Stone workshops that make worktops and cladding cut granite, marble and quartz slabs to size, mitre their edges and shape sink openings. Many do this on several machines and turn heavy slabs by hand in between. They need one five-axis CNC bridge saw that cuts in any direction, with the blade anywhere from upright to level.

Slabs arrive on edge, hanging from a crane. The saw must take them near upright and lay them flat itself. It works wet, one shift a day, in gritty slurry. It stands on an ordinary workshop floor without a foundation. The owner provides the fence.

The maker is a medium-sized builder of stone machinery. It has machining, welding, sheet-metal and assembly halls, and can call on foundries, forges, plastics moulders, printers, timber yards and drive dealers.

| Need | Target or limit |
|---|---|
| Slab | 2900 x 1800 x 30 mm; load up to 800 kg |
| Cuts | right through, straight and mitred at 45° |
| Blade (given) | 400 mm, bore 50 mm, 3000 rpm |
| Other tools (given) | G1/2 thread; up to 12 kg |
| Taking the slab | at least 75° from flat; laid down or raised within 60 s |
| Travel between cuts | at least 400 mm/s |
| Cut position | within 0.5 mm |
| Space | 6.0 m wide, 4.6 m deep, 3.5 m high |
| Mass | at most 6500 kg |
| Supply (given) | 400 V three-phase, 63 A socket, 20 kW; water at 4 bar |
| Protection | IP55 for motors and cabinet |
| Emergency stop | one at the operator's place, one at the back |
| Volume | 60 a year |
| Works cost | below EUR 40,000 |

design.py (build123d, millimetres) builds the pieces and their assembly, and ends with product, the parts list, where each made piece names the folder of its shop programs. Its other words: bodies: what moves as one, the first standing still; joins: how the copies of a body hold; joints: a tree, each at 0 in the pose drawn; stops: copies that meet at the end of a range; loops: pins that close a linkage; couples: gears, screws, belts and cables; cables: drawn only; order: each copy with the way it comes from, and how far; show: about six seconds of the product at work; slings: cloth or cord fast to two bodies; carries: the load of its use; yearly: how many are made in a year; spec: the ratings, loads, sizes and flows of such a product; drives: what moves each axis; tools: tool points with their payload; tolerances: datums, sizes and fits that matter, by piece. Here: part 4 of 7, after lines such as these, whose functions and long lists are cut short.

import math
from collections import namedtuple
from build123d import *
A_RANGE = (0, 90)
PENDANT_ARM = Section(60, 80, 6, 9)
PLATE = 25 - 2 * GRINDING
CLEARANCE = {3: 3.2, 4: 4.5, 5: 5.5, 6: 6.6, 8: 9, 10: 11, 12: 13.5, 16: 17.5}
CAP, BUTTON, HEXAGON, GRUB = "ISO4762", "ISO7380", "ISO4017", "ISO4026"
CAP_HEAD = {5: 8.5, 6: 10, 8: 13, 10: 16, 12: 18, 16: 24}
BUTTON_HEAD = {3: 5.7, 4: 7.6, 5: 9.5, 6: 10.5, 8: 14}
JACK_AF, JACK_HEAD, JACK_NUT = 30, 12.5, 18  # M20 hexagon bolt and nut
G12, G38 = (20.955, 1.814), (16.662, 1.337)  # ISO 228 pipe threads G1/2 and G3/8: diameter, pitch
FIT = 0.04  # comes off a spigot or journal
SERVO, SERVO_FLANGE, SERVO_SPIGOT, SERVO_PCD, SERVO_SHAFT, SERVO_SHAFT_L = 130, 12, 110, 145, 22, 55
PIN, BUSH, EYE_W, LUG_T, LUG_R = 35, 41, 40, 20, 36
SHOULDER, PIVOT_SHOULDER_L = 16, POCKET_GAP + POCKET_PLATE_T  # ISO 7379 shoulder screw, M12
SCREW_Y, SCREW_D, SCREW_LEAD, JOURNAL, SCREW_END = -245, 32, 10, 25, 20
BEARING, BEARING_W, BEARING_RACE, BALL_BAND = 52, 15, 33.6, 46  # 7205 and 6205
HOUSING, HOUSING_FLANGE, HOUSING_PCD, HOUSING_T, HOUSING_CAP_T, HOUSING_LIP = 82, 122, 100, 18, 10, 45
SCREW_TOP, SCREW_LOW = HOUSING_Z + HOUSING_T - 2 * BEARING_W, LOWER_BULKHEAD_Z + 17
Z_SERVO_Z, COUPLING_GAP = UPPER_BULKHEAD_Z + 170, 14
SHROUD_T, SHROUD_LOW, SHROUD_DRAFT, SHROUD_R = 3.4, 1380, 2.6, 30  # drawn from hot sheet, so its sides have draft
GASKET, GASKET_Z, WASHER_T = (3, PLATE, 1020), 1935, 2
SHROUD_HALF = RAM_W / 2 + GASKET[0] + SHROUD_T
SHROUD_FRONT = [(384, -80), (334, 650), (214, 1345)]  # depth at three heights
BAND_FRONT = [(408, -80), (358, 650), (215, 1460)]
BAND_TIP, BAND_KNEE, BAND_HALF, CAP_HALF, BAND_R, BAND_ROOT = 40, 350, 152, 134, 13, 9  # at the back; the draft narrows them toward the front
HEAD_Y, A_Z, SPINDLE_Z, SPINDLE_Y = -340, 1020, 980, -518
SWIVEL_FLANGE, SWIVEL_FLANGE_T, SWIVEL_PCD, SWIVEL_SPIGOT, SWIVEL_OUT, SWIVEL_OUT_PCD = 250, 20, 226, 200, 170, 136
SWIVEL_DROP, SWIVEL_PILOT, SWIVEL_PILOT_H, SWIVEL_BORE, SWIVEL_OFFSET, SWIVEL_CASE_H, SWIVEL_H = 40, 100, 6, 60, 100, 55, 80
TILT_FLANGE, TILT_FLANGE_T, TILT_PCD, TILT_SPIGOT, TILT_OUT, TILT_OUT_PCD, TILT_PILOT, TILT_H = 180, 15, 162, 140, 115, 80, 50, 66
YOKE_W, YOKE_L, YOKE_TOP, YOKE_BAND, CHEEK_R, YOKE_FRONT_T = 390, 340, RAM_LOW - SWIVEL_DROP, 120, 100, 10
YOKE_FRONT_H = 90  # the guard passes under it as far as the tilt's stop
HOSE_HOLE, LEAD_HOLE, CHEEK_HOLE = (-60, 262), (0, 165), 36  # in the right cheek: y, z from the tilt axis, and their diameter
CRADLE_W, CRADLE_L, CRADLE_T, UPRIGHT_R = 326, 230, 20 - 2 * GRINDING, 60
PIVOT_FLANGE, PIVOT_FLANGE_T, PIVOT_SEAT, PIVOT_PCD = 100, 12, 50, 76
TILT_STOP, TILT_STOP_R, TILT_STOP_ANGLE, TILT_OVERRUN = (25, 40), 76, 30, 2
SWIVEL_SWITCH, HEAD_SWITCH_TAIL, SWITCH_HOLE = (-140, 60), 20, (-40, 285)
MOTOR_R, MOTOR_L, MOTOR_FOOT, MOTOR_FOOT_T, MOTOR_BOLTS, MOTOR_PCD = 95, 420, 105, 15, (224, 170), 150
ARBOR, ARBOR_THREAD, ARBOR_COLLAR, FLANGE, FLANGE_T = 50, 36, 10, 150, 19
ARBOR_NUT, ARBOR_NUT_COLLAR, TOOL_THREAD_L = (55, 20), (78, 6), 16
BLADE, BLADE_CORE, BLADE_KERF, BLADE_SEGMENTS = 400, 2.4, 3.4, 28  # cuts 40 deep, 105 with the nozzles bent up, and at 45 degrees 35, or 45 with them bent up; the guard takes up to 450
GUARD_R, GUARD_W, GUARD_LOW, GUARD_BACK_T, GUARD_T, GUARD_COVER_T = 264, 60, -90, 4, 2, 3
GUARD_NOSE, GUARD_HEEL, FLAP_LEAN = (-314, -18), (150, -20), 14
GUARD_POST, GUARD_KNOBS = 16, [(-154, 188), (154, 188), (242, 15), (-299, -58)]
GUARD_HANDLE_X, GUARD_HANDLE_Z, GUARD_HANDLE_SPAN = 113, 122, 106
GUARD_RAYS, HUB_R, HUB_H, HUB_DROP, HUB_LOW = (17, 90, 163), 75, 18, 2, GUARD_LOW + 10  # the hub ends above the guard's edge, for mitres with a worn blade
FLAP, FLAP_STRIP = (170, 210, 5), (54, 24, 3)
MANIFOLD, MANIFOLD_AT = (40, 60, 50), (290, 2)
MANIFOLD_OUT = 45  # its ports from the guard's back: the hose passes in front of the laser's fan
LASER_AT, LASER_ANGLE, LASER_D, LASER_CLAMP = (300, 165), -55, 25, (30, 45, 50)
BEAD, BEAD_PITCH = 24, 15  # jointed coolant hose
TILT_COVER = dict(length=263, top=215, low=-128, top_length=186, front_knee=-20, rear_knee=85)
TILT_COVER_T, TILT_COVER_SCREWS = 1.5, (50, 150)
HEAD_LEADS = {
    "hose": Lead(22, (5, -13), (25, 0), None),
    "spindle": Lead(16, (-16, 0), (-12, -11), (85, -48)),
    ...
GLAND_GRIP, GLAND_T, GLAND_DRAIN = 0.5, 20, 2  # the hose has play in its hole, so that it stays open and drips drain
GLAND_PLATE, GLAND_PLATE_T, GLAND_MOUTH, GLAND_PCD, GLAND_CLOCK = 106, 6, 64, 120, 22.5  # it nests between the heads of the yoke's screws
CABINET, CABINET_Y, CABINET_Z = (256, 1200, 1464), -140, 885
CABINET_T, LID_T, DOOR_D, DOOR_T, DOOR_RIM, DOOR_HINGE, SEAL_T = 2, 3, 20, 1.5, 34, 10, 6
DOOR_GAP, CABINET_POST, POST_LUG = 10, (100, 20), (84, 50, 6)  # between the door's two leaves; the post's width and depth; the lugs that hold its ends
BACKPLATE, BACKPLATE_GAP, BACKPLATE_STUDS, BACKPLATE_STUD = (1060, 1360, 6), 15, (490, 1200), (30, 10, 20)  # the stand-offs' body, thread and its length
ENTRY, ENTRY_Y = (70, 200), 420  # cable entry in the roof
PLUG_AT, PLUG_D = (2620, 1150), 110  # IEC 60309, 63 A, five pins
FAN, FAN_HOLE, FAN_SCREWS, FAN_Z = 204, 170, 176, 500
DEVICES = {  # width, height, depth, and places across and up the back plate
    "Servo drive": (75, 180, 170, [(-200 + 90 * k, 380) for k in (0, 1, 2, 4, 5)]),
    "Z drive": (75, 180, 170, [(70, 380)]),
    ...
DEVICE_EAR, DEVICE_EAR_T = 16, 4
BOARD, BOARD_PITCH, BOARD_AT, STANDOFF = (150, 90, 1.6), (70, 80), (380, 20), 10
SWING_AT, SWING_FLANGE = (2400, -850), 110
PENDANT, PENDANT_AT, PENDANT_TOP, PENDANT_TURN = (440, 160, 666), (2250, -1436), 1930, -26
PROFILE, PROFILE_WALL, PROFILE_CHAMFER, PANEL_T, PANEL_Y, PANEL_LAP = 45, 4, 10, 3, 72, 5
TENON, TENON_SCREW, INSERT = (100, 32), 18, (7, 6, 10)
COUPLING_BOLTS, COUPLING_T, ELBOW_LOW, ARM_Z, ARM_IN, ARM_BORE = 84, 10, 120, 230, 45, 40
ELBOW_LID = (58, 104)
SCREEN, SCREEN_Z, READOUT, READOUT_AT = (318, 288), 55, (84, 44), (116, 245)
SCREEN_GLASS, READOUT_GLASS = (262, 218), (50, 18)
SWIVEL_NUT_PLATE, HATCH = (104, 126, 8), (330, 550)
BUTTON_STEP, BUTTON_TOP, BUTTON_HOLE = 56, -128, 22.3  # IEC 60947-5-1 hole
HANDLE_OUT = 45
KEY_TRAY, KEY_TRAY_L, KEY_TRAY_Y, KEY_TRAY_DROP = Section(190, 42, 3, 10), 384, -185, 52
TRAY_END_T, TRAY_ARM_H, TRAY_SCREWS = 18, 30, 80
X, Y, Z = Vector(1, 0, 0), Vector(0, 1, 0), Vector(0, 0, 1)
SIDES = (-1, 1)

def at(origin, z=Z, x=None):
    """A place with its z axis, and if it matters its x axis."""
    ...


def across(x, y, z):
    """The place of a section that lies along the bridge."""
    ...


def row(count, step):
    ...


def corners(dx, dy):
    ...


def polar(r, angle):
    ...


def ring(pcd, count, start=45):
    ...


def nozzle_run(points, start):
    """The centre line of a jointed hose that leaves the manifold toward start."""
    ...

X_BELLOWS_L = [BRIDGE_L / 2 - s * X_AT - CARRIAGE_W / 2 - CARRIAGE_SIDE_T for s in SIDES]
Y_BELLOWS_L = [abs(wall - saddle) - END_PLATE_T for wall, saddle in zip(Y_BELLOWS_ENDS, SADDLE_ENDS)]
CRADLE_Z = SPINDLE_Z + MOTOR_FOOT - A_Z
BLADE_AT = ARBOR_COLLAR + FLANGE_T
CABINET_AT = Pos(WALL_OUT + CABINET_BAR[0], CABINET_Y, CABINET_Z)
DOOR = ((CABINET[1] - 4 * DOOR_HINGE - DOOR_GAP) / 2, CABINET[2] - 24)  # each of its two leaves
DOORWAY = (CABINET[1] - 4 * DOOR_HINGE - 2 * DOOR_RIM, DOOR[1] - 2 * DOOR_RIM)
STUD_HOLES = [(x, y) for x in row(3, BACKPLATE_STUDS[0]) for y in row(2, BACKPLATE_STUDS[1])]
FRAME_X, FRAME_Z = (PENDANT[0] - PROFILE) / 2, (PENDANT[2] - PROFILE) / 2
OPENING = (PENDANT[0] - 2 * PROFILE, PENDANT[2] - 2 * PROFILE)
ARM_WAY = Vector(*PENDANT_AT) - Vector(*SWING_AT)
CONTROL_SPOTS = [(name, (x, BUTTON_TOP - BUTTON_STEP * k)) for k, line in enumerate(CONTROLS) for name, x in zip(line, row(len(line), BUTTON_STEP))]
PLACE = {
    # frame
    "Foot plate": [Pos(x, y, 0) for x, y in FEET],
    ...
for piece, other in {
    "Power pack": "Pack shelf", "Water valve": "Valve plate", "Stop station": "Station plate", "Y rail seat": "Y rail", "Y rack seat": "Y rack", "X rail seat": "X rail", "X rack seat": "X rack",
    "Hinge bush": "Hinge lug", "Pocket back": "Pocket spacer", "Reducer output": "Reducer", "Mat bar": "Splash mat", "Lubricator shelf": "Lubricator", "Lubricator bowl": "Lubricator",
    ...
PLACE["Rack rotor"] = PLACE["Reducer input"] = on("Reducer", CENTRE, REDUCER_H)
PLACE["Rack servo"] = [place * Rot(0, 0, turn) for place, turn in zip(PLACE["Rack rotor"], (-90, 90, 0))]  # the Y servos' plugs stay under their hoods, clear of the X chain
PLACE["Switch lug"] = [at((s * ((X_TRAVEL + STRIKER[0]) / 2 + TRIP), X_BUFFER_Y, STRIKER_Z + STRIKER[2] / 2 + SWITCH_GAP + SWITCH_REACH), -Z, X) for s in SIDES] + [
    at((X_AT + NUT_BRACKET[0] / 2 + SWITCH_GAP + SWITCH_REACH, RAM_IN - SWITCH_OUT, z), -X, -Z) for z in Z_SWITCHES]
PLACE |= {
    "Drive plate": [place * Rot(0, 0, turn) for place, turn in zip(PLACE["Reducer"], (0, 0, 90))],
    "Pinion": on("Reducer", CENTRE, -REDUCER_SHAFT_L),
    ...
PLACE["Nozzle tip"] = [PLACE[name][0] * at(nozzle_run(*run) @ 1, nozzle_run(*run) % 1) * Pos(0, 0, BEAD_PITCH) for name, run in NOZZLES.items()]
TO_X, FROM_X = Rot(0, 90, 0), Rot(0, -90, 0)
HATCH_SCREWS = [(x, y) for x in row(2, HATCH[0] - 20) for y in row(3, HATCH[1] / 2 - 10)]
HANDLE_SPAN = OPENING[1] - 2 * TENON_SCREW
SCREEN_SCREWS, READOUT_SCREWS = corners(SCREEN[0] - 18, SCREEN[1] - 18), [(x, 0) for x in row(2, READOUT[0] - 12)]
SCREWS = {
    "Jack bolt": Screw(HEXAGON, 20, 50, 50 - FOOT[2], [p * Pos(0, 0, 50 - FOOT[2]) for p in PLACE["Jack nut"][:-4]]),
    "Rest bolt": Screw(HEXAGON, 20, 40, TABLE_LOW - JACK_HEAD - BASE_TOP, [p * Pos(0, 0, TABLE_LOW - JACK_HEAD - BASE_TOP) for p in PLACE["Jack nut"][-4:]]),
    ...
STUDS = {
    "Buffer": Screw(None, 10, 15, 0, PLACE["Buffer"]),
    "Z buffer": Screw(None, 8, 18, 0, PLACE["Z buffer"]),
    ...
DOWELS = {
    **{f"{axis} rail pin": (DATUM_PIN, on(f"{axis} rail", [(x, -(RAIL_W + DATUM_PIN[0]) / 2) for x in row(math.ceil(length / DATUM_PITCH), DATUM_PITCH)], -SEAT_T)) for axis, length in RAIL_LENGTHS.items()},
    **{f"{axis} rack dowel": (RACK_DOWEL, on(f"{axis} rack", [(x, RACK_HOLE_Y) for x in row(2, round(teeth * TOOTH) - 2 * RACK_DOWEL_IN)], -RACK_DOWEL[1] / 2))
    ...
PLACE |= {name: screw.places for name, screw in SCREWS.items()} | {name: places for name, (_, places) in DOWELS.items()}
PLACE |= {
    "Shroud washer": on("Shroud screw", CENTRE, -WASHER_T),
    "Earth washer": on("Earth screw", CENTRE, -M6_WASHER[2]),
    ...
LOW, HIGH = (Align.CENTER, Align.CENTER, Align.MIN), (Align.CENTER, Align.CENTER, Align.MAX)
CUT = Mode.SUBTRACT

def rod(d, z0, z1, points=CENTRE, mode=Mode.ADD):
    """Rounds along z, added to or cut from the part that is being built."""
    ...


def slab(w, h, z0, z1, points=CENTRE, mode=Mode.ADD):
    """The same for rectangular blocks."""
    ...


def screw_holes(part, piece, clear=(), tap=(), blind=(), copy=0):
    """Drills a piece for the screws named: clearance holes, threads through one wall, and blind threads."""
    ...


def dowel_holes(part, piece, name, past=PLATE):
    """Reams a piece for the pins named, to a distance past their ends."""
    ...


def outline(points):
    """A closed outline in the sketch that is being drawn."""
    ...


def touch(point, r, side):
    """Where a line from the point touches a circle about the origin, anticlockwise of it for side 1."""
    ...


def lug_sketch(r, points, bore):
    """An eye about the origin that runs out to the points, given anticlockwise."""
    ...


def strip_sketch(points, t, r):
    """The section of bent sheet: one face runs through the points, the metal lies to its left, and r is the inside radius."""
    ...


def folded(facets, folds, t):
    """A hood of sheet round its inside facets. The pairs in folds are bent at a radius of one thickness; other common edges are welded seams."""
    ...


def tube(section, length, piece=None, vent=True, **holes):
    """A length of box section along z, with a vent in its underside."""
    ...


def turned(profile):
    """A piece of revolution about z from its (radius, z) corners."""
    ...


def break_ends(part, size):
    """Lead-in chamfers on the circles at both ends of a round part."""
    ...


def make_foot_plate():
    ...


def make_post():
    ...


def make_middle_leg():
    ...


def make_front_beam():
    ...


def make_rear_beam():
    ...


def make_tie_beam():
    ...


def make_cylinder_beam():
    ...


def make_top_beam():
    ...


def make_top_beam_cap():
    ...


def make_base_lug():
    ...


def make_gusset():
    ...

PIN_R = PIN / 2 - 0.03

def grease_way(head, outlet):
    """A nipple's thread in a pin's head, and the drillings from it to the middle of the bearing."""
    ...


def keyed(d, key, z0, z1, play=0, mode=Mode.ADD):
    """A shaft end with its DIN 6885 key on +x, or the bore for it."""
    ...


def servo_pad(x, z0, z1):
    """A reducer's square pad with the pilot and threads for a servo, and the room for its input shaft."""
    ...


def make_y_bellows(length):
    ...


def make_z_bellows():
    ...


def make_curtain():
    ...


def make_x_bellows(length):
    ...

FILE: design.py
def make_ball_screw():
    foot, end = SCREW_LOW - SCREW_TOP, Z_SERVO_Z - SERVO_SHAFT_L - COUPLING_GAP - SCREW_TOP
    with BuildPart() as screw:
        rod(SCREW_D, foot, 0)  # the ball thread, at its major diameter
        rod(JOURNAL, 0, 2 * BEARING_W + 20)
        rod(JOURNAL + 0.01, foot - BEARING_W, 2 * BEARING_W - 1)  # k5 bearing seats
        rod(23.9, foot - BEARING_W - 1.3, foot)  # DIN 471 groove
        rod(JOURNAL, foot - 20, foot - BEARING_W - 1.3)
        keyed(SCREW_END, 6, 2 * BEARING_W + 20, end, -FIT)
        break_ends(screw, 0.5)
    return screw.part


HOUSING_R, BEARING_SEAT = (HOUSING - FIT) / 2, HOUSING_T - 2 * BEARING_W
HOUSING_FACE = HOUSING_T - 0.1  # the cap bears on the outer rings
HOUSING_PROFILE = [
    (HOUSING_LIP / 2, -HOUSING_T), (HOUSING_R - 1, -HOUSING_T), (HOUSING_R, 1 - HOUSING_T), (HOUSING_R, 0), (HOUSING_FLANGE / 2, 0), (HOUSING_FLANGE / 2, HOUSING_FACE),
    (BEARING / 2 + 0.8, HOUSING_FACE), (BEARING / 2, HOUSING_FACE - 0.8), (BEARING / 2, BEARING_SEAT), (HOUSING_LIP / 2, BEARING_SEAT),
]


def make_bearing_housing():
    with BuildPart() as housing:
        add(turned(HOUSING_PROFILE))
        screw_holes(housing, "Bearing housing", clear=["Housing screw"])
    return housing.part


def make_bearing_cap():
    with BuildPart() as cap:
        rod(HOUSING_FLANGE, 0, HOUSING_CAP_T)
        Hole(HOUSING_LIP / 2)
        screw_holes(cap, "Bearing cap", clear=["Housing screw"])
    return cap.part


def sleeve(outer, bore, length):
    with BuildPart() as part:
        rod(outer, 0, length)
        Hole(bore / 2)
    return part.part


def deep_groove_ring(outer, bore, mode):
    """The balls run in the outer ring's groove; they are drawn as one band on the inner ring"""
    with BuildPart() as race:
        add(sleeve(outer, bore, BEARING_W))
        play = 0.05 * (mode == CUT)
        with Locations((0, 0, BEARING_W / 4 - play)):
            add(sleeve(BALL_BAND + 2 * play, BEARING_RACE - 2, BEARING_W / 2 + 2 * play), mode=mode)
    return race.part


def make_corner_insert():
    with BuildPart() as insert:
        rod(INSERT[0], -INSERT[2], 0)
        Hole(INSERT[1] / 2)
    return insert.part


def make_screw_lock_nut():
    with BuildPart() as nut:
        rod(BEARING_RACE - 0.6, 0, 1)
        rod(40, 1, 16)
        with PolarLocations(20, 4):
            Box(5, 5, 32, mode=CUT)
        Hole(JOURNAL / 2)
    return nut.part


def make_coupling():
    with BuildPart() as coupling:
        rod(56, -36, -9)
        rod(48, -9, 9)  # disc pack
        rod(56, 9, 36)
        keyed(SCREW_END, 6, -36, -COUPLING_GAP / 2, mode=CUT)
        keyed(SERVO_SHAFT, 6, COUPLING_GAP / 2, 36, mode=CUT)
    return coupling.part

def shroud_skin(wall, skirt=0):
    """The shroud's outside, or with wall its inside: a bowed body, and a raised band that runs from a point up into the motor's cap."""
    draft = math.tan(math.radians(SHROUD_DRAFT))

    def side_view(front):
        (d0, z0), (d1, z1), (d2, z2) = front
        with BuildSketch(Plane.YZ) as view:
            with BuildLine():
                bow = ThreePointArc((-d0, z0), (-d1, z1), (-d2, z2))
                Polyline(bow @ 1, (50, z2 + (d2 + 50) * draft), (50, z0 - (d0 + 50) * draft), bow @ 0)
            make_face()
            if wall:
                offset(amount=-wall, kind=Kind.INTERSECTION)
        return view.sketch

    with BuildPart() as body:
        extrude(side_view(SHROUD_FRONT), 300, both=True)
        with BuildSketch(Plane.XY.offset(-200)):
            half = lambda y: SHROUD_HALF - wall + (y + PLATE / 2) * draft
            outline([(half(60), 60), (-half(60), 60), (-half(-450), -450), (half(-450), -450)])
        extrude(amount=1800, mode=Mode.INTERSECT)
        fillet([e for e in body.edges() if e.center().Y < 0 < e.center().Z], SHROUD_R - wall)
    with BuildPart() as band:
        extrude(side_view(BAND_FRONT), 300, both=True)
        with BuildSketch(Plane.XZ.offset(-60)):
            outline([(0, BAND_TIP), (BAND_HALF, BAND_KNEE), (CAP_HALF, 1550), (-CAP_HALF, 1550), (-BAND_HALF, BAND_KNEE)])
            if wall:
                offset(amount=-wall, kind=Kind.INTERSECTION)
        extrude(amount=520, taper=SHROUD_DRAFT, mode=Mode.INTERSECT)
        fillet([e for e in band.edges() if e.center().Y < 0], BAND_R - wall)
    with BuildPart() as skin:
        add([body.part, band.part])
        root = [e for e in skin.edges() if e.center().Y < 0 and all(part.shell().distance_to(e @ 0.5) < 1e-3 for part in (body.part, band.part))]
        fillet(root, BAND_ROOT + wall)
        split(bisect_by=Plane.XZ.offset(-skirt))
    return skin.part


def make_shroud():
    with BuildPart() as shroud:
        add(shroud_skin(0))
        split(bisect_by=Plane.XY)
        add(shroud_skin(SHROUD_T), mode=CUT)
        screw_holes(shroud, "Shroud", clear=["Shroud screw"])
    return shroud.part


def make_shroud_gasket():
    with BuildPart() as strip:
        Box(*GASKET)
        screw_holes(strip, "Shroud gasket", clear=["Shroud screw"])
    return strip.part


# ================================================================ head
def make_swivel_reducer():
    gear = SWIVEL_H - SERVO_SHAFT_L - 3
    with BuildPart() as case:
        rod(SWIVEL_SPIGOT - 3 * FIT, -PLATE, SWIVEL_CASE_H)
        break_ends(case, 1)
        rod(SWIVEL_FLANGE, 0, SWIVEL_FLANGE_T)
        servo_pad(SWIVEL_OFFSET, 10, SWIVEL_H)
        rod(SWIVEL_OUT + 0.1, -PLATE, gear, mode=CUT)
        rod(SWIVEL_OUT + 14.1, -14, 6, mode=CUT)  # main bearings
        Hole(SWIVEL_BORE / 2)
        screw_holes(case, "Swivel reducer", clear=["Swivel screw"])
        dowel_holes(case, "Swivel reducer", "Swivel dowel")
    return case.part


def make_swivel_output():
    with BuildPart() as output:
        rod(SWIVEL_OUT, -SWIVEL_DROP, SWIVEL_H - SERVO_SHAFT_L - 3.1)
        rod(SWIVEL_OUT + 14, -13.95, 5.95)
        rod(SWIVEL_PILOT - FIT, -SWIVEL_DROP - SWIVEL_PILOT_H, 0)
        Hole(SWIVEL_BORE / 2)  # the head's cables and hose pass through
        break_ends(output, 1)
        rod(12, -SWIVEL_DROP, 25 - SWIVEL_DROP, ring(SWIVEL_OUT_PCD, 8), CUT)
        dowel_holes(output, "Swivel output", "Yoke dowel", 1)
    return output.part


def make_tilt_reducer():
    with BuildPart() as case:
        rod(TILT_SPIGOT - FIT, -PLATE, TILT_H - 20)
        break_ends(case, 1)
        rod(TILT_FLANGE, 0, TILT_FLANGE_T)
        servo_pad(0, TILT_H - 21, TILT_H)
        rod(TILT_OUT + 0.1, -PLATE, TILT_H - SERVO_SHAFT_L - 3, mode=CUT)
        rod(TILT_OUT + 11.1, -16, 2, mode=CUT)  # main bearings
        screw_holes(case, "Tilt reducer", clear=["Tilt reducer screw"])
        dowel_holes(case, "Tilt reducer", "Tilt dowel", 1)
    return case.part


TILT_FACE = (CRADLE_W - YOKE_W) / 2


def make_tilt_output():
    with BuildPart() as output:
        rod(TILT_OUT, TILT_FACE, TILT_H - SERVO_SHAFT_L - 3.1)
        rod(TILT_OUT + 11, -15.95, 1.95)
        rod(TILT_PILOT - FIT, TILT_FACE - 6, 0)
        break_ends(output, 1)
        rod(10, TILT_FACE, TILT_FACE + 24, ring(TILT_OUT_PCD, 6, 0), CUT)
        dowel_holes(output, "Tilt output", "Cradle dowel", 1)
    return output.part


def make_yoke_top():
    with BuildPart() as top:
        Box(YOKE_W, YOKE_L, PLATE, align=HIGH)
        Hole(SWIVEL_PILOT / 2)
        screw_holes(top, "Yoke top", clear=["Yoke screw"], tap=["Swivel dog"], blind=["Gland screw"])
        dowel_holes(top, "Yoke top", "Yoke dowel")
    return top.part


def make_yoke_gland():
    with BuildPart() as gland:  # its plate squeezes it in the yoke's bore, so that it grips the cables and ends their twist
        rod(SWIVEL_PILOT + GLAND_GRIP, -GLAND_T, 0)
        for name, lead in HEAD_LEADS.items():  # a knife slit from each hole to the rim lets the lead in; the slits are left out
            with Locations(lead.spot):
                Hole((lead.d + GLAND_DRAIN * (name == "hose")) / 2)
    return gland.part


def make_gland_plate():
    with BuildPart() as plate:
        with BuildSketch():
            RectangleRounded(GLAND_PLATE, GLAND_PLATE, 10)
            Circle(GLAND_MOUTH / 2, mode=CUT)
        extrude(amount=-GLAND_PLATE_T)
        screw_holes(plate, "Gland plate", clear=["Gland screw"])
    return plate.part


def make_yoke_front():
    with BuildPart() as front:
        Box(YOKE_W - 2 * PLATE, YOKE_FRONT_T, YOKE_FRONT_H, align=HIGH)
    return front.part


def cheek_sketch(bore):
    band = YOKE_TOP - YOKE_BAND - A_Z
    half = [(CHEEK_R, band - 12), (YOKE_L / 2, band), (YOKE_L / 2, YOKE_TOP - PLATE - A_Z)]
    return lug_sketch(CHEEK_R, half + [(-y, z) for y, z in half[::-1]], bore)


def make_left_cheek():
    with BuildPart() as cheek:
        with BuildSketch():
            add(cheek_sketch(PIVOT_SEAT))
            sweep_of_stop = Edge.make_circle(TILT_STOP_R, start_angle=TILT_STOP_ANGLE - TILT_OVERRUN, end_angle=TILT_STOP_ANGLE + A_RANGE[1] + TILT_OVERRUN)
            SlotArc(sweep_of_stop, TILT_STOP[0] + 3, mode=CUT)  # its ends are the tilt's hard stops
            with Locations(SWITCH_HOLE):
                Circle(7, mode=CUT)
        extrude(amount=PLATE)
        screw_holes(cheek, "Left cheek", tap=["Tilt pivot screw", "Head switch"], blind=["Earth screw"])
    return cheek.part


def make_right_cheek():
    with BuildPart() as cheek:
        extrude(cheek_sketch(TILT_SPIGOT), PLATE, dir=Z)
        with Locations(HOSE_HOLE, LEAD_HOLE):
            Hole(CHEEK_HOLE / 2)
        screw_holes(cheek, "Right cheek", tap=["Tilt reducer screw"], blind=["Tilt cover screw"])
        dowel_holes(cheek, "Right cheek", "Tilt dowel")
    return cheek.part


PIVOT_R, PIVOT_L = (PIVOT_SEAT - FIT) / 2, (YOKE_W - CRADLE_W) / 2 + CRADLE_T
PIVOT_GREASE = (-PIVOT_FLANGE_T, PIVOT_L - CRADLE_T / 2)
PIVOT_PROFILE = [
    (0, -PIVOT_FLANGE_T), (PIVOT_FLANGE / 2 - 1, -PIVOT_FLANGE_T), (PIVOT_FLANGE / 2, 1 - PIVOT_FLANGE_T), (PIVOT_FLANGE / 2, 0), (PIVOT_R, 0),
    (PIVOT_R, PLATE + 5), (PIVOT_R - 1, PLATE + 6), (PIN_R, PLATE + 6), (PIN_R, PIVOT_L), (PIN_R - 1, PIVOT_L + 1), (0, PIVOT_L + 1),
]


def make_tilt_pivot():
    with BuildPart() as pivot:
        add(turned(PIVOT_PROFILE))
        grease_way(*PIVOT_GREASE)
        screw_holes(pivot, "Tilt pivot", clear=["Tilt pivot screw"])
    return pivot.part


STOP_R, STOP_L = TILT_STOP[0] / 2 + 0.035, TILT_STOP[1]  # 0.07 tight in the upright
TILT_STOP_PROFILE = [(0, 0), (STOP_R - 1, 0), (STOP_R, 1), (STOP_R, STOP_L - 1), (STOP_R - 1, STOP_L), (0, STOP_L)]


def make_tilt_stop():
    return turned(TILT_STOP_PROFILE)


def tilt_cover(half):
    length, top, low, short, front_knee, rear_knee = TILT_COVER.values()
    w, (ear_low, ear_top) = CHEEK_R, (TILT_COVER_SCREWS[0] - 20, TILT_COVER_SCREWS[1] + 20)
    wall = lambda y, knee: [(1, y, low), (length, y, low), (length, y, knee), (short, y, top), (1, y, top), (1, y, ear_top), (2 - PLATE, y, ear_top), (2 - PLATE, y, ear_low), (1, y, ear_low)]
    roof = [(1, -w, top), (short, -w, top), (short, w, top), (1, w, top)]
    floor = [(1, -w, low), (length, -w, low), (length, w, low), (1, w, low)]
    end = [(length, -w, low), (length, w, low), (length, w, rear_knee), (length, -w, front_knee)]
    front_facet = [(short, -w, top), (length, -w, front_knee), (length, w, rear_knee)]
    rear_facet = [(short, -w, top), (length, w, rear_knee), (short, w, top)]
    facets = {"Front": [wall(-w, front_knee), roof, front_facet], "Rear": [wall(w, rear_knee), end, floor, rear_facet]}[half]
    with BuildPart() as cover:
        add(folded(facets, [(0, k) for k in range(1, len(facets))], TILT_COVER_T))
        screw_holes(cover, f"{half} tilt cover", clear=["Tilt cover screw"])
    return cover.part


def make_front_tilt_cover():
    return tilt_cover("Front")


def make_rear_tilt_cover():
    return tilt_cover("Rear")


def make_cradle_plate():
    with BuildPart() as plate:
        Box(CRADLE_W, CRADLE_L, CRADLE_T, align=LOW)
        screw_holes(plate, "Cradle plate", tap=["Motor screw"])
        dowel_holes(plate, "Cradle plate", "Motor dowel")
    return plate.part


def upright_sketch(bore):
    return lug_sketch(UPRIGHT_R, [(s * (CRADLE_L / 2 - 5), CRADLE_Z) for s in (1, -1)], bore)


def make_left_upright():
    with BuildPart() as plate:
        extrude(upright_sketch(BUSH), CRADLE_T / 2, both=True)
        with Locations(polar(TILT_STOP_R, TILT_STOP_ANGLE)):
            Hole(TILT_STOP[0] / 2)
    return plate.part


def make_right_upright():
    with BuildPart() as plate:
        extrude(upright_sketch(TILT_PILOT), CRADLE_T / 2, both=True)
        screw_holes(plate, "Right upright", clear=["Cradle screw"])
        dowel_holes(plate, "Right upright", "Cradle dowel")
    return plate.part


def make_spindle_motor():
    middle, cowl = SPINDLE_Y - HEAD_Y, 80 - MOTOR_L
    with BuildPart() as motor:
        rod(2 * MOTOR_R, -MOTOR_L, cowl)  # fan cowl
        fillet(motor.edges().sort_by(Axis.Z)[0], 25)
        with Locations((0, 0, -MOTOR_L)), GridLocations(16, 16, 6, 6):
            Box(11, 11, 6, mode=CUT)
        rod(2 * MOTOR_R - 14, -35, 0)  # front shield with labyrinth
        with BuildSketch(Plane.XY.offset(cowl)):
            Circle(MOTOR_R - 13)
            with PolarLocations(MOTOR_R - 9, 32):
                Rectangle(16, 4)
        extrude(amount=-35 - cowl)
        slab(120, 30, middle - 105, middle + 105, [(0, MOTOR_FOOT - 28)])
        slab(MOTOR_BOLTS[0] + 30, MOTOR_FOOT_T, middle - 105, middle + 105, [(0, MOTOR_FOOT - MOTOR_FOOT_T / 2)])
        slab(100, 70, cowl - 35, cowl + 40, [(0, MOTOR_FOOT)])  # terminal box
        rod(60.1, -60, 0, mode=CUT)
        rod(101, cowl + 20, -60, mode=CUT)
        rod(40.1, cowl - 20, cowl + 20, mode=CUT)
        rod(8, -16, 0, ring(MOTOR_PCD, 4), CUT)
        screw_holes(motor, "Spindle motor", clear=["Motor screw"])
        dowel_holes(motor, "Spindle motor", "Motor dowel", 1)
    return motor.part


ARBOR_END = BLADE_AT + BLADE_CORE + FLANGE_T - 3


def make_spindle_shaft():
    cowl = 80 - MOTOR_L
    with BuildPart() as shaft:
        rod(40, cowl - 19, -60)
        rod(100, cowl + 20.1, -60.1)
        rod(60, -61, ARBOR_COLLAR)
        rod(ARBOR - FIT, ARBOR_COLLAR, ARBOR_END)
        keyed(ARBOR, 10, ARBOR_COLLAR, BLADE_AT, -FIT)
        rod(ARBOR_THREAD, ARBOR_END, ARBOR_END + 25)
        break_ends(shaft, 1.5)
        with BuildSketch(Plane.XY.offset(ARBOR_END + 25)):  # a key holds the shaft while the blade is changed
            RegularPolygon(7, 6, major_radius=False)
        extrude(amount=-TOOL_THREAD_L - 14, mode=CUT)
        rod(G12[0], ARBOR_END + 25 - TOOL_THREAD_L, ARBOR_END + 25, mode=CUT)  # G1/2, for core drills and finger bits
    return shaft.part


FLANGE_PROFILE = [  # relieved, so that it grips the blade at its rim
    (FLANGE / 2 - 18, 0), (FLANGE / 2, 0), (FLANGE / 2, 7), (42, FLANGE_T), (ARBOR / 2 + 0.8, FLANGE_T), (ARBOR / 2, FLANGE_T - 0.8),
    (ARBOR / 2, 1.8), (ARBOR / 2 + 0.8, 1), (FLANGE / 2 - 19, 1),
]
FLANGE_KEYWAY = (10, ARBOR / 2 + 4)  # width, and its floor from the axis


def make_outer_flange():
    return turned(FLANGE_PROFILE)


def make_inner_flange():
    with BuildPart() as flange:
        add(turned(FLANGE_PROFILE))
        Box(FLANGE_KEYWAY[1], FLANGE_KEYWAY[0], FLANGE_T, align=(Align.MIN, Align.CENTER, Align.MIN), mode=CUT)
    return flange.part


def make_blade():
    with BuildPart() as blade:
        Cylinder(BLADE / 2 - 10, BLADE_CORE)
        with BuildSketch():  # diamond segments
            Circle(BLADE / 2)
            Circle(BLADE / 2 - 10, mode=CUT)
        extrude(amount=BLADE_KERF / 2, both=True)
        with BuildSketch(), PolarLocations(BLADE / 2, BLADE_SEGMENTS):
            SlotOverall(44, 4)
        extrude(amount=BLADE_KERF, both=True, mode=CUT)
        Hole(ARBOR / 2)
    return blade.part


def hexagon_nut(d, af, high):
    with BuildPart() as nut:
        with BuildSketch():
            RegularPolygon(af / 2, 6, major_radius=False)
            Circle(d / 2, mode=CUT)
        extrude(amount=high)
    return nut.part


def make_arbor_nut():
    with BuildPart() as nut:  # its collar bears on the outer flange, or on a profiling wheel's hub
        add(hexagon_nut(ARBOR_THREAD, *ARBOR_NUT))
        add(sleeve(ARBOR_NUT_COLLAR[0], ARBOR_THREAD, ARBOR_NUT_COLLAR[1]))
    return nut.part


GUARD_TOE = (GUARD_NOSE[0] + (GUARD_LOW - GUARD_NOSE[1]) * math.tan(math.radians(FLAP_LEAN)), GUARD_LOW)


def guard_sketch():
    with BuildSketch() as guard:
        with BuildLine():
            shoulder = touch(GUARD_NOSE, GUARD_R, -1)
            ThreePointArc((GUARD_R, 0), (0, GUARD_R), shoulder)
            Polyline(shoulder, GUARD_NOSE, GUARD_TOE, (GUARD_HEEL[0], GUARD_LOW), (GUARD_R, GUARD_HEEL[1]), (GUARD_R, 0))
        make_face()
    return guard.sketch


def make_guard_back():
    with BuildPart() as back:
        with BuildSketch():
            add(guard_sketch())
            with Locations((MANIFOLD_AT[0] - 20, MANIFOLD_AT[1] + 6)):  # ears for the manifold and the laser
                RectangleRounded(MANIFOLD[0] + 40, MANIFOLD[1], 4)
            SlotCenterPoint((LASER_AT[0] - 50, LASER_AT[1] - 28), LASER_AT, 50)
            Circle(33, mode=CUT)
        extrude(amount=GUARD_BACK_T)
        screw_holes(back, "Guard back", clear=["Guard screw", "Manifold screw", "Laser clamp screw"])
    return back.part


def make_guard_rim():
    shoulder = touch(GUARD_NOSE, GUARD_R, -1)
    with BuildPart() as rim:
        extrude(strip_sketch([shoulder, GUARD_NOSE, GUARD_TOE], GUARD_T, GUARD_T), GUARD_W, dir=Z)
        with BuildSketch(Plane.XZ) as section, Locations((GUARD_R, 0)):
            Rectangle(GUARD_T, GUARD_W, align=(Align.MAX, Align.MIN))
        revolve(axis=Axis.Z, revolution_arc=math.degrees(math.atan2(shoulder[1], shoulder[0])))
        extrude(section.sketch, -GUARD_HEEL[1])
        screw_holes(rim, "Guard rim", clear=["Flap screw"])
    return rim.part


def make_guard_post():
    with BuildPart() as post:
        rod(GUARD_POST, 0, GUARD_W)
        screw_holes(post, "Guard post", blind=["Guard knob"])
    return post.part


def hub_sketch(r):
    with BuildSketch() as hub:
        Circle(r)
        Rectangle(2 * r, -HUB_LOW - HUB_DROP, align=(Align.CENTER, Align.MAX))
    return hub.sketch


def make_guard_cover():
    with BuildPart() as cover:
        with BuildSketch():
            add(guard_sketch())
            with Locations((0, -HUB_DROP)):
                add(hub_sketch(HUB_R - 8), mode=CUT)
            with Locations(*[Pos(0, -HUB_DROP) * Rot(0, 0, a) for a in GUARD_RAYS]):  # sight slits
                Polygon((HUB_R + 8, -14), (205, -2), (205, 2), (HUB_R + 8, 14), align=None, mode=CUT)
            with Locations(*GUARD_KNOBS):
                Circle(CLEARANCE[8] / 2, mode=CUT)
        extrude(amount=GUARD_COVER_T)
        screw_holes(cover, "Guard cover", clear=["Guard handle screw"])
    return cover.part


def make_hub_band():
    with BuildPart() as band:
        with BuildSketch():
            add(hub_sketch(HUB_R))
            add(hub_sketch(HUB_R - GUARD_T), mode=CUT)
        extrude(amount=HUB_H)
    return band.part


def make_hub_cap():
    with BuildPart() as cap:
        extrude(hub_sketch(HUB_R), GUARD_T)
    return cap.part


def make_guard_knob():
    with BuildPart() as knob:
        with BuildSketch(Plane.XY.offset(10)):
            Circle(20)
            with PolarLocations(23, 7):
                Circle(5.5, mode=CUT)
        extrude(amount=14)
        chamfer(knob.edges().group_by(Axis.Z)[-1], 1.5)
        rod(18, 0, 10)
        rod(8, -STUDS["Guard knob"].length, 0)
    return knob.part


def make_guard_handle():
    with BuildPart() as handle:
        with BuildSketch(Plane.XY.offset(22)):
            SlotCenterToCenter(GUARD_HANDLE_SPAN, 32, rotation=90)
        extrude(amount=12)
        fillet(handle.edges().group_by(Axis.Z)[-1], 6)
        rod(26, 0, 22, [(0, y) for y in row(2, GUARD_HANDLE_SPAN)])
        rod(6, 0, 12, [(0, y) for y in row(2, GUARD_HANDLE_SPAN)], CUT)
    return handle.part


def make_splash_flap():
    w, h, t = FLAP
    with BuildPart() as flap:
        with BuildSketch():
            outline([(GUARD_W / 2, 14), (-GUARD_W / 2, 14), (GUARD_W / 2 + 10 - w, -60), (GUARD_W / 2 + 10 - w, 14 - h), (GUARD_W / 2 + 10, 14 - h)])
        extrude(amount=t)
        screw_holes(flap, "Splash flap", clear=["Flap screw"])
    return flap.part


def make_flap_strip():
    with BuildPart() as strip:
        Box(*FLAP_STRIP, align=LOW)
        screw_holes(strip, "Flap strip", clear=["Flap screw"])
    return strip.part


PORT_DEPTH = 10
MANIFOLD_PORTS = [(X, MANIFOLD[0] / 2, G12, 19), (Z, MANIFOLD[2] / 2, G38, 15.25), (-Y, MANIFOLD[1] / 2, G38, 15.25)]  # way, face, thread, tap drill


def make_manifold():
    with BuildPart() as block:
        slab(*MANIFOLD[:2], -MANIFOLD_OUT, MANIFOLD[2] / 2)
        for way, face, (d, _), core in MANIFOLD_PORTS:  # the three drillings meet
            with Locations(at((0, 0, 0), way)):
                rod(d, face - PORT_DEPTH, face, mode=CUT)
                rod(core, 0, face, mode=CUT)
                Cone(0, core / 2, 0.3 * core, align=HIGH, mode=CUT)
        screw_holes(block, "Manifold", blind=["Manifold screw"])
    return block.part


def make_hose_tail():
    with BuildPart() as tail:
        rod(G12[0], -7, 0)
        with BuildSketch():
            RegularPolygon(12, 6, major_radius=False)
        extrude(amount=8)
        rod(16, 8, 34)
        rod(25, 11, 34)  # ferrule, crimped on the hose
        Hole(6.5)
    return tail.part


def make_nozzle_hose(points, start):
    run = nozzle_run(points, start)
    count = round(run.length / BEAD_PITCH)
    beads = [at(run @ (k / count), run % (k / count)) for k in range(count + 1)]
    with BuildPart() as hose:
        with Locations(at((0, 0, 0), start)):
            rod(G38[0], -7, 0)
            rod(21, 0, 12)
        with Locations(*beads):
            Sphere(BEAD / 2)
        with Locations(beads[-1]):
            rod(20, 0, BEAD_PITCH)
            rod(11, 0, BEAD_PITCH, mode=CUT)
        with Locations(*beads):
            Sphere(BEAD / 2 - 2.5, mode=CUT)
        with Locations(at((0, 0, 0), start)):
            rod(11, -7, 14, mode=CUT)
    return hose.part


def make_nozzle_tip():
    return turned([(5.5, 0), (13, 0), (15, 8), (13, 18), (6.5, 40), (4.5, 40)])


def make_laser_clamp():
    with BuildPart() as clamp:
        Box(*LASER_CLAMP)
        with Locations(TO_X):
            Hole(LASER_D / 2)
        rod(8, 0, LASER_CLAMP[2] / 2, mode=CUT)
        rod(6, -LASER_CLAMP[2] / 2, 0, mode=CUT)
    return clamp.part


def make_line_laser():
    with BuildPart() as laser, Locations(TO_X):
        rod(LASER_D - FIT, -60, 40)
        rod(32, 40, 66)
        rod(16, 63, 66, mode=CUT)
    return laser.part


# ================================================================ cabinet
def make_cabinet_body():
    d, w, h = CABINET
    with BuildPart() as body:
        extrude(strip_sketch([(d, w / 2), (0, w / 2), (0, -w / 2), (d, -w / 2)], CABINET_T, CABINET_T), h / 2, both=True)
        for name, hole in (("Filter fan", FAN_HOLE), ("Outlet filter", FAN_HOLE), ("Isolator handle", BUTTON_HOLE)):
            with Locations(CABINET_AT.inverse() * PLACE[name][0]):
                rod(hole, -CABINET_T, 0, mode=CUT)
        screw_holes(body, "Cabinet body", clear=["Cabinet screw", "Filter screw"])
    return body.part


def make_cabinet_lid():
    with BuildPart() as lid:  # floor and roof
        Box(CABINET[0] + LID_T, CABINET[1], LID_T, align=(Align.MIN, Align.CENTER, Align.MIN))
        slab(*ENTRY, 0, LID_T, [(CABINET[0] / 2, ENTRY_Y)], CUT)
        screw_holes(lid, "Cabinet lid", clear=["Entry screw"])
    return lid.part


def make_cabinet_front():
    with BuildPart() as front:
        with BuildSketch():
            Rectangle(*CABINET[1:])
            RectangleRounded(*DOORWAY, 10, mode=CUT)
        extrude(amount=LID_T)
        screw_holes(front, "Cabinet front", clear=["Door screw"])
    return front.part


def make_cabinet_post():
    w, d = CABINET_POST
    with BuildPart() as post:  # both leaves close on it; it unscrews to let the back plate in
        extrude(strip_sketch([(-d, -w / 2), (0, -w / 2), (0, w / 2), (-d, w / 2)], LID_T, LID_T), (DOORWAY[1] - 1) / 2, both=True)
        screw_holes(post, "Cabinet post", clear=["Door screw", "Cabinet post screw"])
    return post.part


def make_post_lug():
    with BuildPart() as lug:  # backs the joint at the post's end, which is closed with sealant
        Box(*POST_LUG, align=LOW)
        screw_holes(lug, "Post lug", tap=["Cabinet post screw"])
    return lug.part


def make_door():
    w, h = DOOR[0] / 2 - DOOR_T, DOOR[1] / 2 - DOOR_T
    rim = [(-w, -h), (w, -h), (w, h), (-w, h)]
    edge = SEAL_T * 2 / 3 - DOOR_D
    flanges = [[(*a, 0), (*b, 0), (*b, edge), (*a, edge)] for a, b in zip(rim, rim[1:] + rim[:1])]
    with BuildPart() as door:  # its corners are welded shut; they are drawn as folded
        add(folded([[(*p, 0) for p in rim], *flanges], [(0, k) for k in (1, 2, 3, 4)], DOOR_T))
        screw_holes(door, "Door", clear=["Door screw"])
    return door.part


def make_door_seal():
    with BuildPart() as seal:  # the door's rim sinks a third into it
        with BuildSketch(Plane.XY.offset(-DOOR_D)):
            Rectangle(DOOR[0] + 8, DOOR[1] + 8)
            Rectangle(DOOR[0] - 12, DOOR[1] - 12, mode=CUT)
        extrude(amount=SEAL_T)
    return seal.part


def hinge_leaf(side):
    """Half of a weld-on hinge: the pin's half (-1) on the cabinet, the socket's (1) on the door."""
    with BuildPart() as leaf:
        rod(14, *sorted((0, side * 40)))
        slab(DOOR_HINGE, 9, *sorted((0, side * 40)), [(DOOR_HINGE / 2, 0)])
        rod(8 + 0.1 * (side > 0), 0, 25 + (side > 0), mode=Mode.ADD if side < 0 else CUT)
    return leaf.part


def make_earth_stud():
    with BuildPart() as stud:
        rod(24, 0, 2)
        rod(12, 2, 9)
        rod(6, 9, 16)
    return stud.part


def make_back_plate():
    with BuildPart() as plate:
        Box(*BACKPLATE, align=HIGH)
        rod(CLEARANCE[12], -BACKPLATE[2], 0, STUD_HOLES, CUT)
        slab(POST_LUG[0] + 10, POST_LUG[1] + 10, -BACKPLATE[2], 0, [(0, s * DOORWAY[1] / 2) for s in SIDES], CUT)  # passes the middle post's lugs
        screw_holes(plate, "Back plate", tap=["Device screw", "Standoff", "Earth screw"])
    return plate.part


def make_device(name):
    """A unit of the switchgear: a case on a foot with two ears, terminal steps above and below, and a display or label field."""
    w, h, d, _ = DEVICES[name]
    with BuildPart() as device:
        slab(w, h + 2 * DEVICE_EAR, 0, DEVICE_EAR_T)
        slab(w, h, 0, 0.7 * d)
        slab(w, 0.7 * h, 0, d)
        slab(0.6 * w, 0.2 * h, d - 1, d, [(0, 0.15 * h)], CUT)
        slab(6, 5, 0.7 * d - 4, 0.7 * d, [(x, s * 0.425 * h) for x in row(int(w // 15), 14) for s in SIDES], CUT)
        screw_holes(device, name, clear=["Device screw"])
    return device.part


def make_relay_board():
    with BuildPart() as board:
        Box(*BOARD, align=LOW)
        screw_holes(board, "Relay board", clear=["Board screw"])
    return board.part


def make_standoff():
    with BuildPart() as standoff:
        with BuildSketch():
            RegularPolygon(2.75, 6, major_radius=False)
        extrude(amount=STANDOFF)
        rod(3, -STUDS["Standoff"].length, 0)
        rod(3, STANDOFF - 6, STANDOFF, mode=CUT)
    return standoff.part


def make_cable_entry():
    with BuildPart() as frame:  # split frame; its gasket and the jaws that close on the cables are left out
        slab(ENTRY[0] + 40, ENTRY[1] + 40, 0, 12)
        fillet(frame.edges().filter_by(Axis.Z), 8)
        slab(ENTRY[0] - 20, ENTRY[1] - 10, 0, 12, mode=CUT)
        screw_holes(frame, "Cable entry", clear=["Entry screw"])
    return frame.part


def filter_unit(piece, depth):
    with BuildPart() as unit:
        slab(FAN, FAN, 0, 6)
        fillet(unit.edges().filter_by(Axis.Z), 6)
        rod(FAN_HOLE - 1, -depth, 0)
        rod(FAN_HOLE - 7, -depth, 0, mode=CUT)
        slab(112, 7, 0, 6, [(0, y) for y in row(10, 11)], CUT)
        screw_holes(unit, piece, clear=["Filter screw"])
    return unit.part


def make_isolator_handle():
    with BuildPart() as handle:
        slab(66, 66, 0, 8)
        rod(54, 8, 20)
        slab(14, 60, 20, 38)
        rod(22, -14, 0)
    return handle.part


def make_mains_plug():
    with BuildPart() as plug:
        add(turned([(0, 0), (22, 0), (26, 40), (42, 70), (42, 170), (PLUG_D / 2, 170), (PLUG_D / 2, 195), (35, 195), (35, 255), (31, 255), (31, 200), (0, 200)]))
        rod(8, 200, 245, ring(36.5, 5))
    return plug.part


def make_isolator():
    with BuildPart() as switch:
        slab(70, 80, -75, -CABINET_T)
        rod(22, -16, 0, mode=CUT)
    return switch.part


# ================================================================ pendant
def make_arm_swivel():
    with BuildPart() as swivel:
        with BuildSketch():
            RectangleRounded(SWING_FLANGE, SWING_FLANGE, 12)
        extrude(amount=COUPLING_T)
        rod(76, 0, ELBOW_LOW)
        rod(56, 0, ELBOW_LOW + 50)
        rod(64, ELBOW_LOW + 40, ELBOW_LOW + 50)
        with Locations(*[at((*polar(36, a), z), (*polar(1, a), 0)) for a in (-100, -50) for z in (55, ELBOW_LOW - 15)]):  # the brake's sunk screws
            rod(7, 0, 3, mode=CUT)
        Hole(ARM_BORE / 2)
        screw_holes(swivel, "Arm swivel", clear=["Column screw"])
    return swivel.part


def make_arm_elbow():
    top, under = ARM_Z + PENDANT_ARM.h / 2 + 10, ARM_Z - PENDANT_ARM.h / 2 - 10
    with BuildPart() as elbow:
        with BuildSketch(Plane.XZ) as side:
            outline([(-40, ELBOW_LOW), (40, ELBOW_LOW), (70, under), (ARM_IN + 85, under), (ARM_IN + 85, top), (-40, top)])
            fillet(side.vertices().sort_by_distance((-40, top))[0], 45)
        extrude(amount=40, both=True)
        fillet([e for e in elbow.edges().filter_by(Plane.XZ) if e.center().Z > top - 20 or e.center().X < -39], 8)
        with Locations(at((-40, 0, ELBOW_LOW + 8 + ELBOW_LID[1] / 2), -X, -Y)):  # the cable lid and its four screws
            slab(*ELBOW_LID, 0, 1.5)
            rod(7, 1.5, 3.5, corners(ELBOW_LID[0] - 14, ELBOW_LID[1] - 30))
        rod(56.1, ELBOW_LOW, ELBOW_LOW + 50, mode=CUT)
        rod(64.1, ELBOW_LOW + 40, ELBOW_LOW + 50.1, mode=CUT)
        rod(ARM_BORE, ELBOW_LOW, ARM_Z, mode=CUT)
        slab(70, 46, ARM_Z - 34, ARM_Z + 25, [(15, 0)], CUT)
        with Locations(across(0, 0, ARM_Z - 0.15)):
            slab(PENDANT_ARM.w + 0.4, PENDANT_ARM.h + 0.3, ARM_IN - 1, ARM_IN + 85, mode=CUT)
        screw_holes(elbow, "Arm elbow", clear=["Arm screw"])
    return elbow.part


def make_pendant_arm():
    return tube(PENDANT_ARM, round(ARM_WAY.length - 2 * ARM_IN), "Pendant arm", vent=False, tap=["Arm screw"])


def profile_outlines():
    """The pendant's extrusion, with +x outward: its skin with two panel grooves and four flutes, and its hollow."""
    u, v, t, c, groove = PROFILE / 2, PENDANT[1] / 2, PROFILE_WALL, PROFILE_CHAMFER, PANEL_T / 2 + 0.25
    skin = [(u, 44), (u - 1.5, 46), (u, 48), (u, v - c), (u - c, v), (0, v), (-2, v - 1.5), (-4, v), (-u, v), (-u, PANEL_Y + groove),
            (PANEL_LAP + 0.2 - u, PANEL_Y + groove), (PANEL_LAP + 0.2 - u, PANEL_Y - groove), (-u, PANEL_Y - groove)]
    hollow = [(u - t, v - c - 2), (u - c - 2, v - t), (PANEL_LAP + t - u, v - t), (PANEL_LAP + t - u, PANEL_Y - 6), (t - u, PANEL_Y - 6)]
    return [half + [(x, -y) for x, y in half[::-1]] for half in (skin, hollow)]


def pendant_profile(piece, length, cable=False, **holes):
    with BuildPart() as profile:
        for points, mode in zip(profile_outlines(), (Mode.ADD, CUT)):
            with BuildSketch():
                outline(points)
            extrude(amount=length / 2, both=True, mode=mode)
        if cable:
            with Locations(TO_X):
                Hole(12.5)
        screw_holes(profile, piece, **holes)
    return profile.part


def make_side_profile():
    return pendant_profile("Side profile", OPENING[1], clear=["Pendant handle screw"])


def make_top_profile():
    return pendant_profile("Top profile", OPENING[0], cable=True, clear=["Corner screw", "Pendant screw"])


def make_swivel_nut_plate():
    with BuildPart() as plate:
        Box(*SWIVEL_NUT_PLATE, align=HIGH)
        Hole(ARM_BORE / 2)
        screw_holes(plate, "Swivel nut plate", tap=["Pendant screw"])
    return plate.part


def make_bottom_profile():
    return pendant_profile("Bottom profile", OPENING[0], clear=["Corner screw"])


def make_pendant_corner():
    u, thick = PROFILE / 2, PROFILE - 2 * PROFILE_WALL - 0.3
    with BuildPart() as corner:  # the profiles run off toward -x and -y
        with BuildSketch() as section:
            Rectangle(PROFILE, PROFILE)
            fillet(section.vertices().sort_by_distance((u, u))[0], 12)
        extrude(amount=PENDANT[1] / 2 + 2, both=True)
        chamfer([e for e in corner.edges().filter_by(Plane.XY) if min(e.center().X, e.center().Y) > 1 - u], 8)
        for way, out in ((X, Y), (Y, X)):
            with Locations(at(-way * u + out * 0.1, -way, out)):
                slab(thick, TENON[0], 0, TENON[1])
                slab(thick - 8, 34, 0, TENON[1], [(0, y) for y in row(2, 56)], CUT)
            with Locations(at(-way * (u + TENON_SCREW), out)):
                rod(INSERT[0], -u, u, mode=CUT)
        for way, aside in ((X, Y), (Y, X)):  # for the keyboard tray
            with Locations(*[at(way * u + aside * ((KEY_TRAY_L + TRAY_END_T) / 2 - FRAME_X) + Z * z, way) for z in row(2, TRAY_SCREWS)]):
                rod(INSERT[0], -18, 0, mode=CUT)
    return corner.part


def panel_sketch():
    with BuildSketch() as panel:  # its edges lie in the profiles' grooves
        Rectangle(OPENING[0] + 2 * PANEL_LAP, OPENING[1] - 1)
        Rectangle(OPENING[0] - 1, OPENING[1] + 2 * PANEL_LAP)
    return panel.sketch


def make_rear_panel():
    with BuildPart() as panel:
        with BuildSketch():
            add(panel_sketch())
            RectangleRounded(HATCH[0] - 40, HATCH[1] - 40, 10, mode=CUT)
        extrude(amount=-PANEL_T)
        screw_holes(panel, "Rear panel", tap=["Hatch screw"])
    return panel.part


def make_hatch():
    with BuildPart() as hatch:  # opens on the screen's screws and the contact blocks
        with BuildSketch():
            RectangleRounded(*HATCH, 8)
        extrude(amount=PANEL_T)
        rod(4, 0, PANEL_T, HATCH_SCREWS, CUT)
    return hatch.part


def make_front_panel():
    with BuildPart() as panel:
        with BuildSketch():
            add(panel_sketch())
            with Locations((0, SCREEN_Z)):
                Rectangle(SCREEN[0] - 35, SCREEN[1] - 35, mode=CUT)
            with Locations(*[(s * READOUT_AT[0], READOUT_AT[1]) for s in SIDES]):
                Rectangle(READOUT[0] - 25, READOUT[1] - 9, mode=CUT)
            with Locations(*[p for _, p in CONTROL_SPOTS]):
                Circle(BUTTON_HOLE / 2, mode=CUT)
        extrude(amount=-PANEL_T)
        screw_holes(panel, "Front panel", clear=["Instrument screw"])
    return panel.part


def make_screen():
    with BuildPart() as screen:
        with BuildSketch():
            RectangleRounded(*SCREEN, 8)
        extrude(amount=10)
        slab(*SCREEN_GLASS, 7, 10, mode=CUT)
        slab(SCREEN[0] - 36, SCREEN[1] - 36, -55, 0)
        rod(4, 0, 8.5, SCREEN_SCREWS, CUT)
    return screen.part

def make_readout():
    with BuildPart() as readout:
        slab(*READOUT, 0, 10)
        slab(*READOUT_GLASS, 7, 10, mode=CUT)
        slab(READOUT[0] - 26, READOUT[1] - 10, -45, 0)
        rod(4, 0, 8.5, READOUT_SCREWS, CUT)
    return readout.part


def pane(size):
    with BuildPart() as glass:
        slab(size[0] - 2, size[1] - 2, 7, 9)
    return glass.part


def make_control(kind):
    """The front of a 22 mm panel control."""
    with BuildPart() as control:
        rod(29.5, 0, 9)
        if kind == "stop":
            rod(20, 9, 20)
            rod(40, 20, 36)
        else:
            rod(*{"button": (23, 9, 13), "selector": (24, 9, 13), "knob": (33, 9, 26)}[kind])
        fillet(control.edges().sort_by(Axis.Z)[-1], 8 if kind == "stop" else 2)
        if kind == "selector":
            slab(8, 27, 9, 27)
        rod(22, -14, 0)
    return control.part


def make_contact_block():
    with BuildPart() as block:  # fixing ring with the contacts behind it
        rod(29, -16, -PANEL_T)
        slab(30, 40, -47, -16)
        rod(22, -15, 0, mode=CUT)
    return block.part


def make_pendant_handle():
    with BuildPart() as handle:
        rod(20, -HANDLE_SPAN / 2, HANDLE_SPAN / 2, [(PROFILE / 2 + HANDLE_OUT - 12, 0)])
        with Locations(*[across(PROFILE / 2, 0, z) for z in row(2, HANDLE_SPAN)]):
            slab(26, 28, 0, HANDLE_OUT)
            rod(11, 14, HANDLE_OUT, mode=CUT)
            rod(CLEARANCE[6], 0, 14, mode=CUT)
    return handle.part


def make_grommet(hole, wall):
    r = hole / 2
    return turned([(r - 3.5, 2), (r + 3.5, 2), (r + 3.5, 0), (r, 0), (r, -wall), (r + 1.5, -wall), (r - 0.5, -wall - 4), (r - 3.5, -wall - 4)])


def make_keyboard_tray():
    return tube(KEY_TRAY, KEY_TRAY_L, vent=False)


def tray_end(piece, side):
    """Plugs the keyboard tray, and reaches back under the pendant's corner."""
    w, h, wall, r = KEY_TRAY
    with BuildPart() as end:
        with BuildSketch():
            RectangleRounded(w + 4, h + 4, r + 2)
            outline([(w / 2 - 30, -h / 2), (w / 2, -h / 2 + 6), (w / 2 + 30, KEY_TRAY_DROP - TRAY_ARM_H), (55 - KEY_TRAY_Y, KEY_TRAY_DROP - TRAY_ARM_H), (55 - KEY_TRAY_Y, KEY_TRAY_DROP), (w / 2 + 5, KEY_TRAY_DROP), (w / 2 - 30, h / 2)])
        extrude(amount=side * TRAY_END_T)
        with BuildSketch():
            RectangleRounded(w - 2 * wall - 0.7, h - 2 * wall - 0.3, r - wall)
            RectangleRounded(w - 2 * wall - 8, h - 2 * wall - 8, r - wall - 4, mode=CUT)
        extrude(amount=-side * 20)
        screw_holes(end, piece, clear=["Tray screw"])
    return end.part


def make_left_tray_end():
    return tray_end("Left tray end", -1)


def make_right_tray_end():
    return tray_end("Right tray end", 1)


def make_keyboard():
    with BuildPart() as keyboard:
        with BuildSketch():
            RectangleRounded(296, 124, 8)
        extrude(amount=12)
        with Locations((0, 0, 12)), GridLocations(19, 19, 15, 6):
            Box(16, 16, 4, align=LOW)
    return keyboard.part


def make_mouse():
    with BuildPart() as mouse:
        with BuildSketch():
            SlotOverall(104, 60, rotation=90)
        extrude(amount=30)
        fillet(mouse.edges().group_by(Axis.Z)[-1], 22)
    return mouse.part


# ================================================================ screws
def make_screw(standard, d, length):
    with BuildPart() as screw:
        rod(d, -length, 0)
        top = {CAP: d, BUTTON: 0.55 * d, HEXAGON: JACK_HEAD, GRUB: 0}[standard]
        if standard == CAP:
            rod(CAP_HEAD[d], 0, top)
        elif standard == BUTTON:
            rod(BUTTON_HEAD[d], 0, top)
            chamfer(screw.edges().sort_by(Axis.Z)[-1], 0.7 * top)
        with BuildSketch(Plane.XY.offset(top)):
            RegularPolygon(JACK_AF / 2 if standard == HEXAGON else d * (0.4 if standard == CAP else 0.28), 6, major_radius=False)
        if standard == HEXAGON:
            extrude(amount=-top)
        else:
            extrude(amount=-0.4 * d, mode=CUT)
    return screw.part


def make_shoulder_screw(length):
    with BuildPart() as screw:
        rod(24, 0, 11)
        rod(SHOULDER - FIT, -length, 0)
        rod(12, -length - 18, 0)
        break_ends(screw, 1)
        with BuildSketch(Plane.XY.offset(11)):
            RegularPolygon(4, 6, major_radius=False)
        extrude(amount=-6, mode=CUT)
    return screw.part


def make_dowel(d, length):
    with BuildPart() as pin:
        rod(d + 0.012, 0, length)  # m6
        break_ends(pin, 0.6)
    return pin.part


def make_weld_stud(body, d, length):
    with BuildPart() as stud:
        rod(body, -BACKPLATE_GAP, 0)
        rod(d, 0, length)
        chamfer(stud.edges().sort_by(Axis.Z)[-1], 1)
    return stud.part


def copies(piece, shape):
    return [place * shape for place in PLACE[piece]]


def screws(piece):
    return copies(piece, make_screw(*SCREWS[piece][:3]))


def dowels(piece):
    return copies(piece, make_dowel(*DOWELS[piece][0]))


if __name__ == "__main__":
    assembly = Compound(children=[
        *copies("Folding bellows X left", make_x_bellows(X_BELLOWS_L[0])),  # Folding bellows X left
        *copies("Folding bellows X right", make_x_bellows(X_BELLOWS_L[1])),  # Folding bellows X right
        *copies("Folding bellows Y front", make_y_bellows(Y_BELLOWS_L[0])),  # Folding bellows Y front
        *copies("Folding bellows Y rear", make_y_bellows(Y_BELLOWS_L[1])),  # Folding bellows Y rear
        *copies("Folding bellows Z", make_z_bellows()),  # Folding bellows Z
        *copies("Folding bellows Z side", make_curtain()),  # Folding bellows Z side
        *copies("Foot plate", make_foot_plate()),  # Foot plate
        *copies("Post", make_post()),  # Post
        *copies("Middle leg", make_middle_leg()),  # Middle leg
        *copies("Front beam", make_front_beam()),  # Front beam
        *copies("Rear beam", make_rear_beam()),  # Rear beam
        *copies("Tie beam", make_tie_beam()),  # Tie beam
        *copies("Cylinder beam", make_cylinder_beam()),  # Cylinder beam
        *copies("Base lug", make_base_lug()),  # Base lug
        *copies("Top beam", make_top_beam()),  # Top beam
        *copies("Top beam cap", make_top_beam_cap()),  # Top beam cap
        *copies("Gusset", make_gusset()),  # Gusset
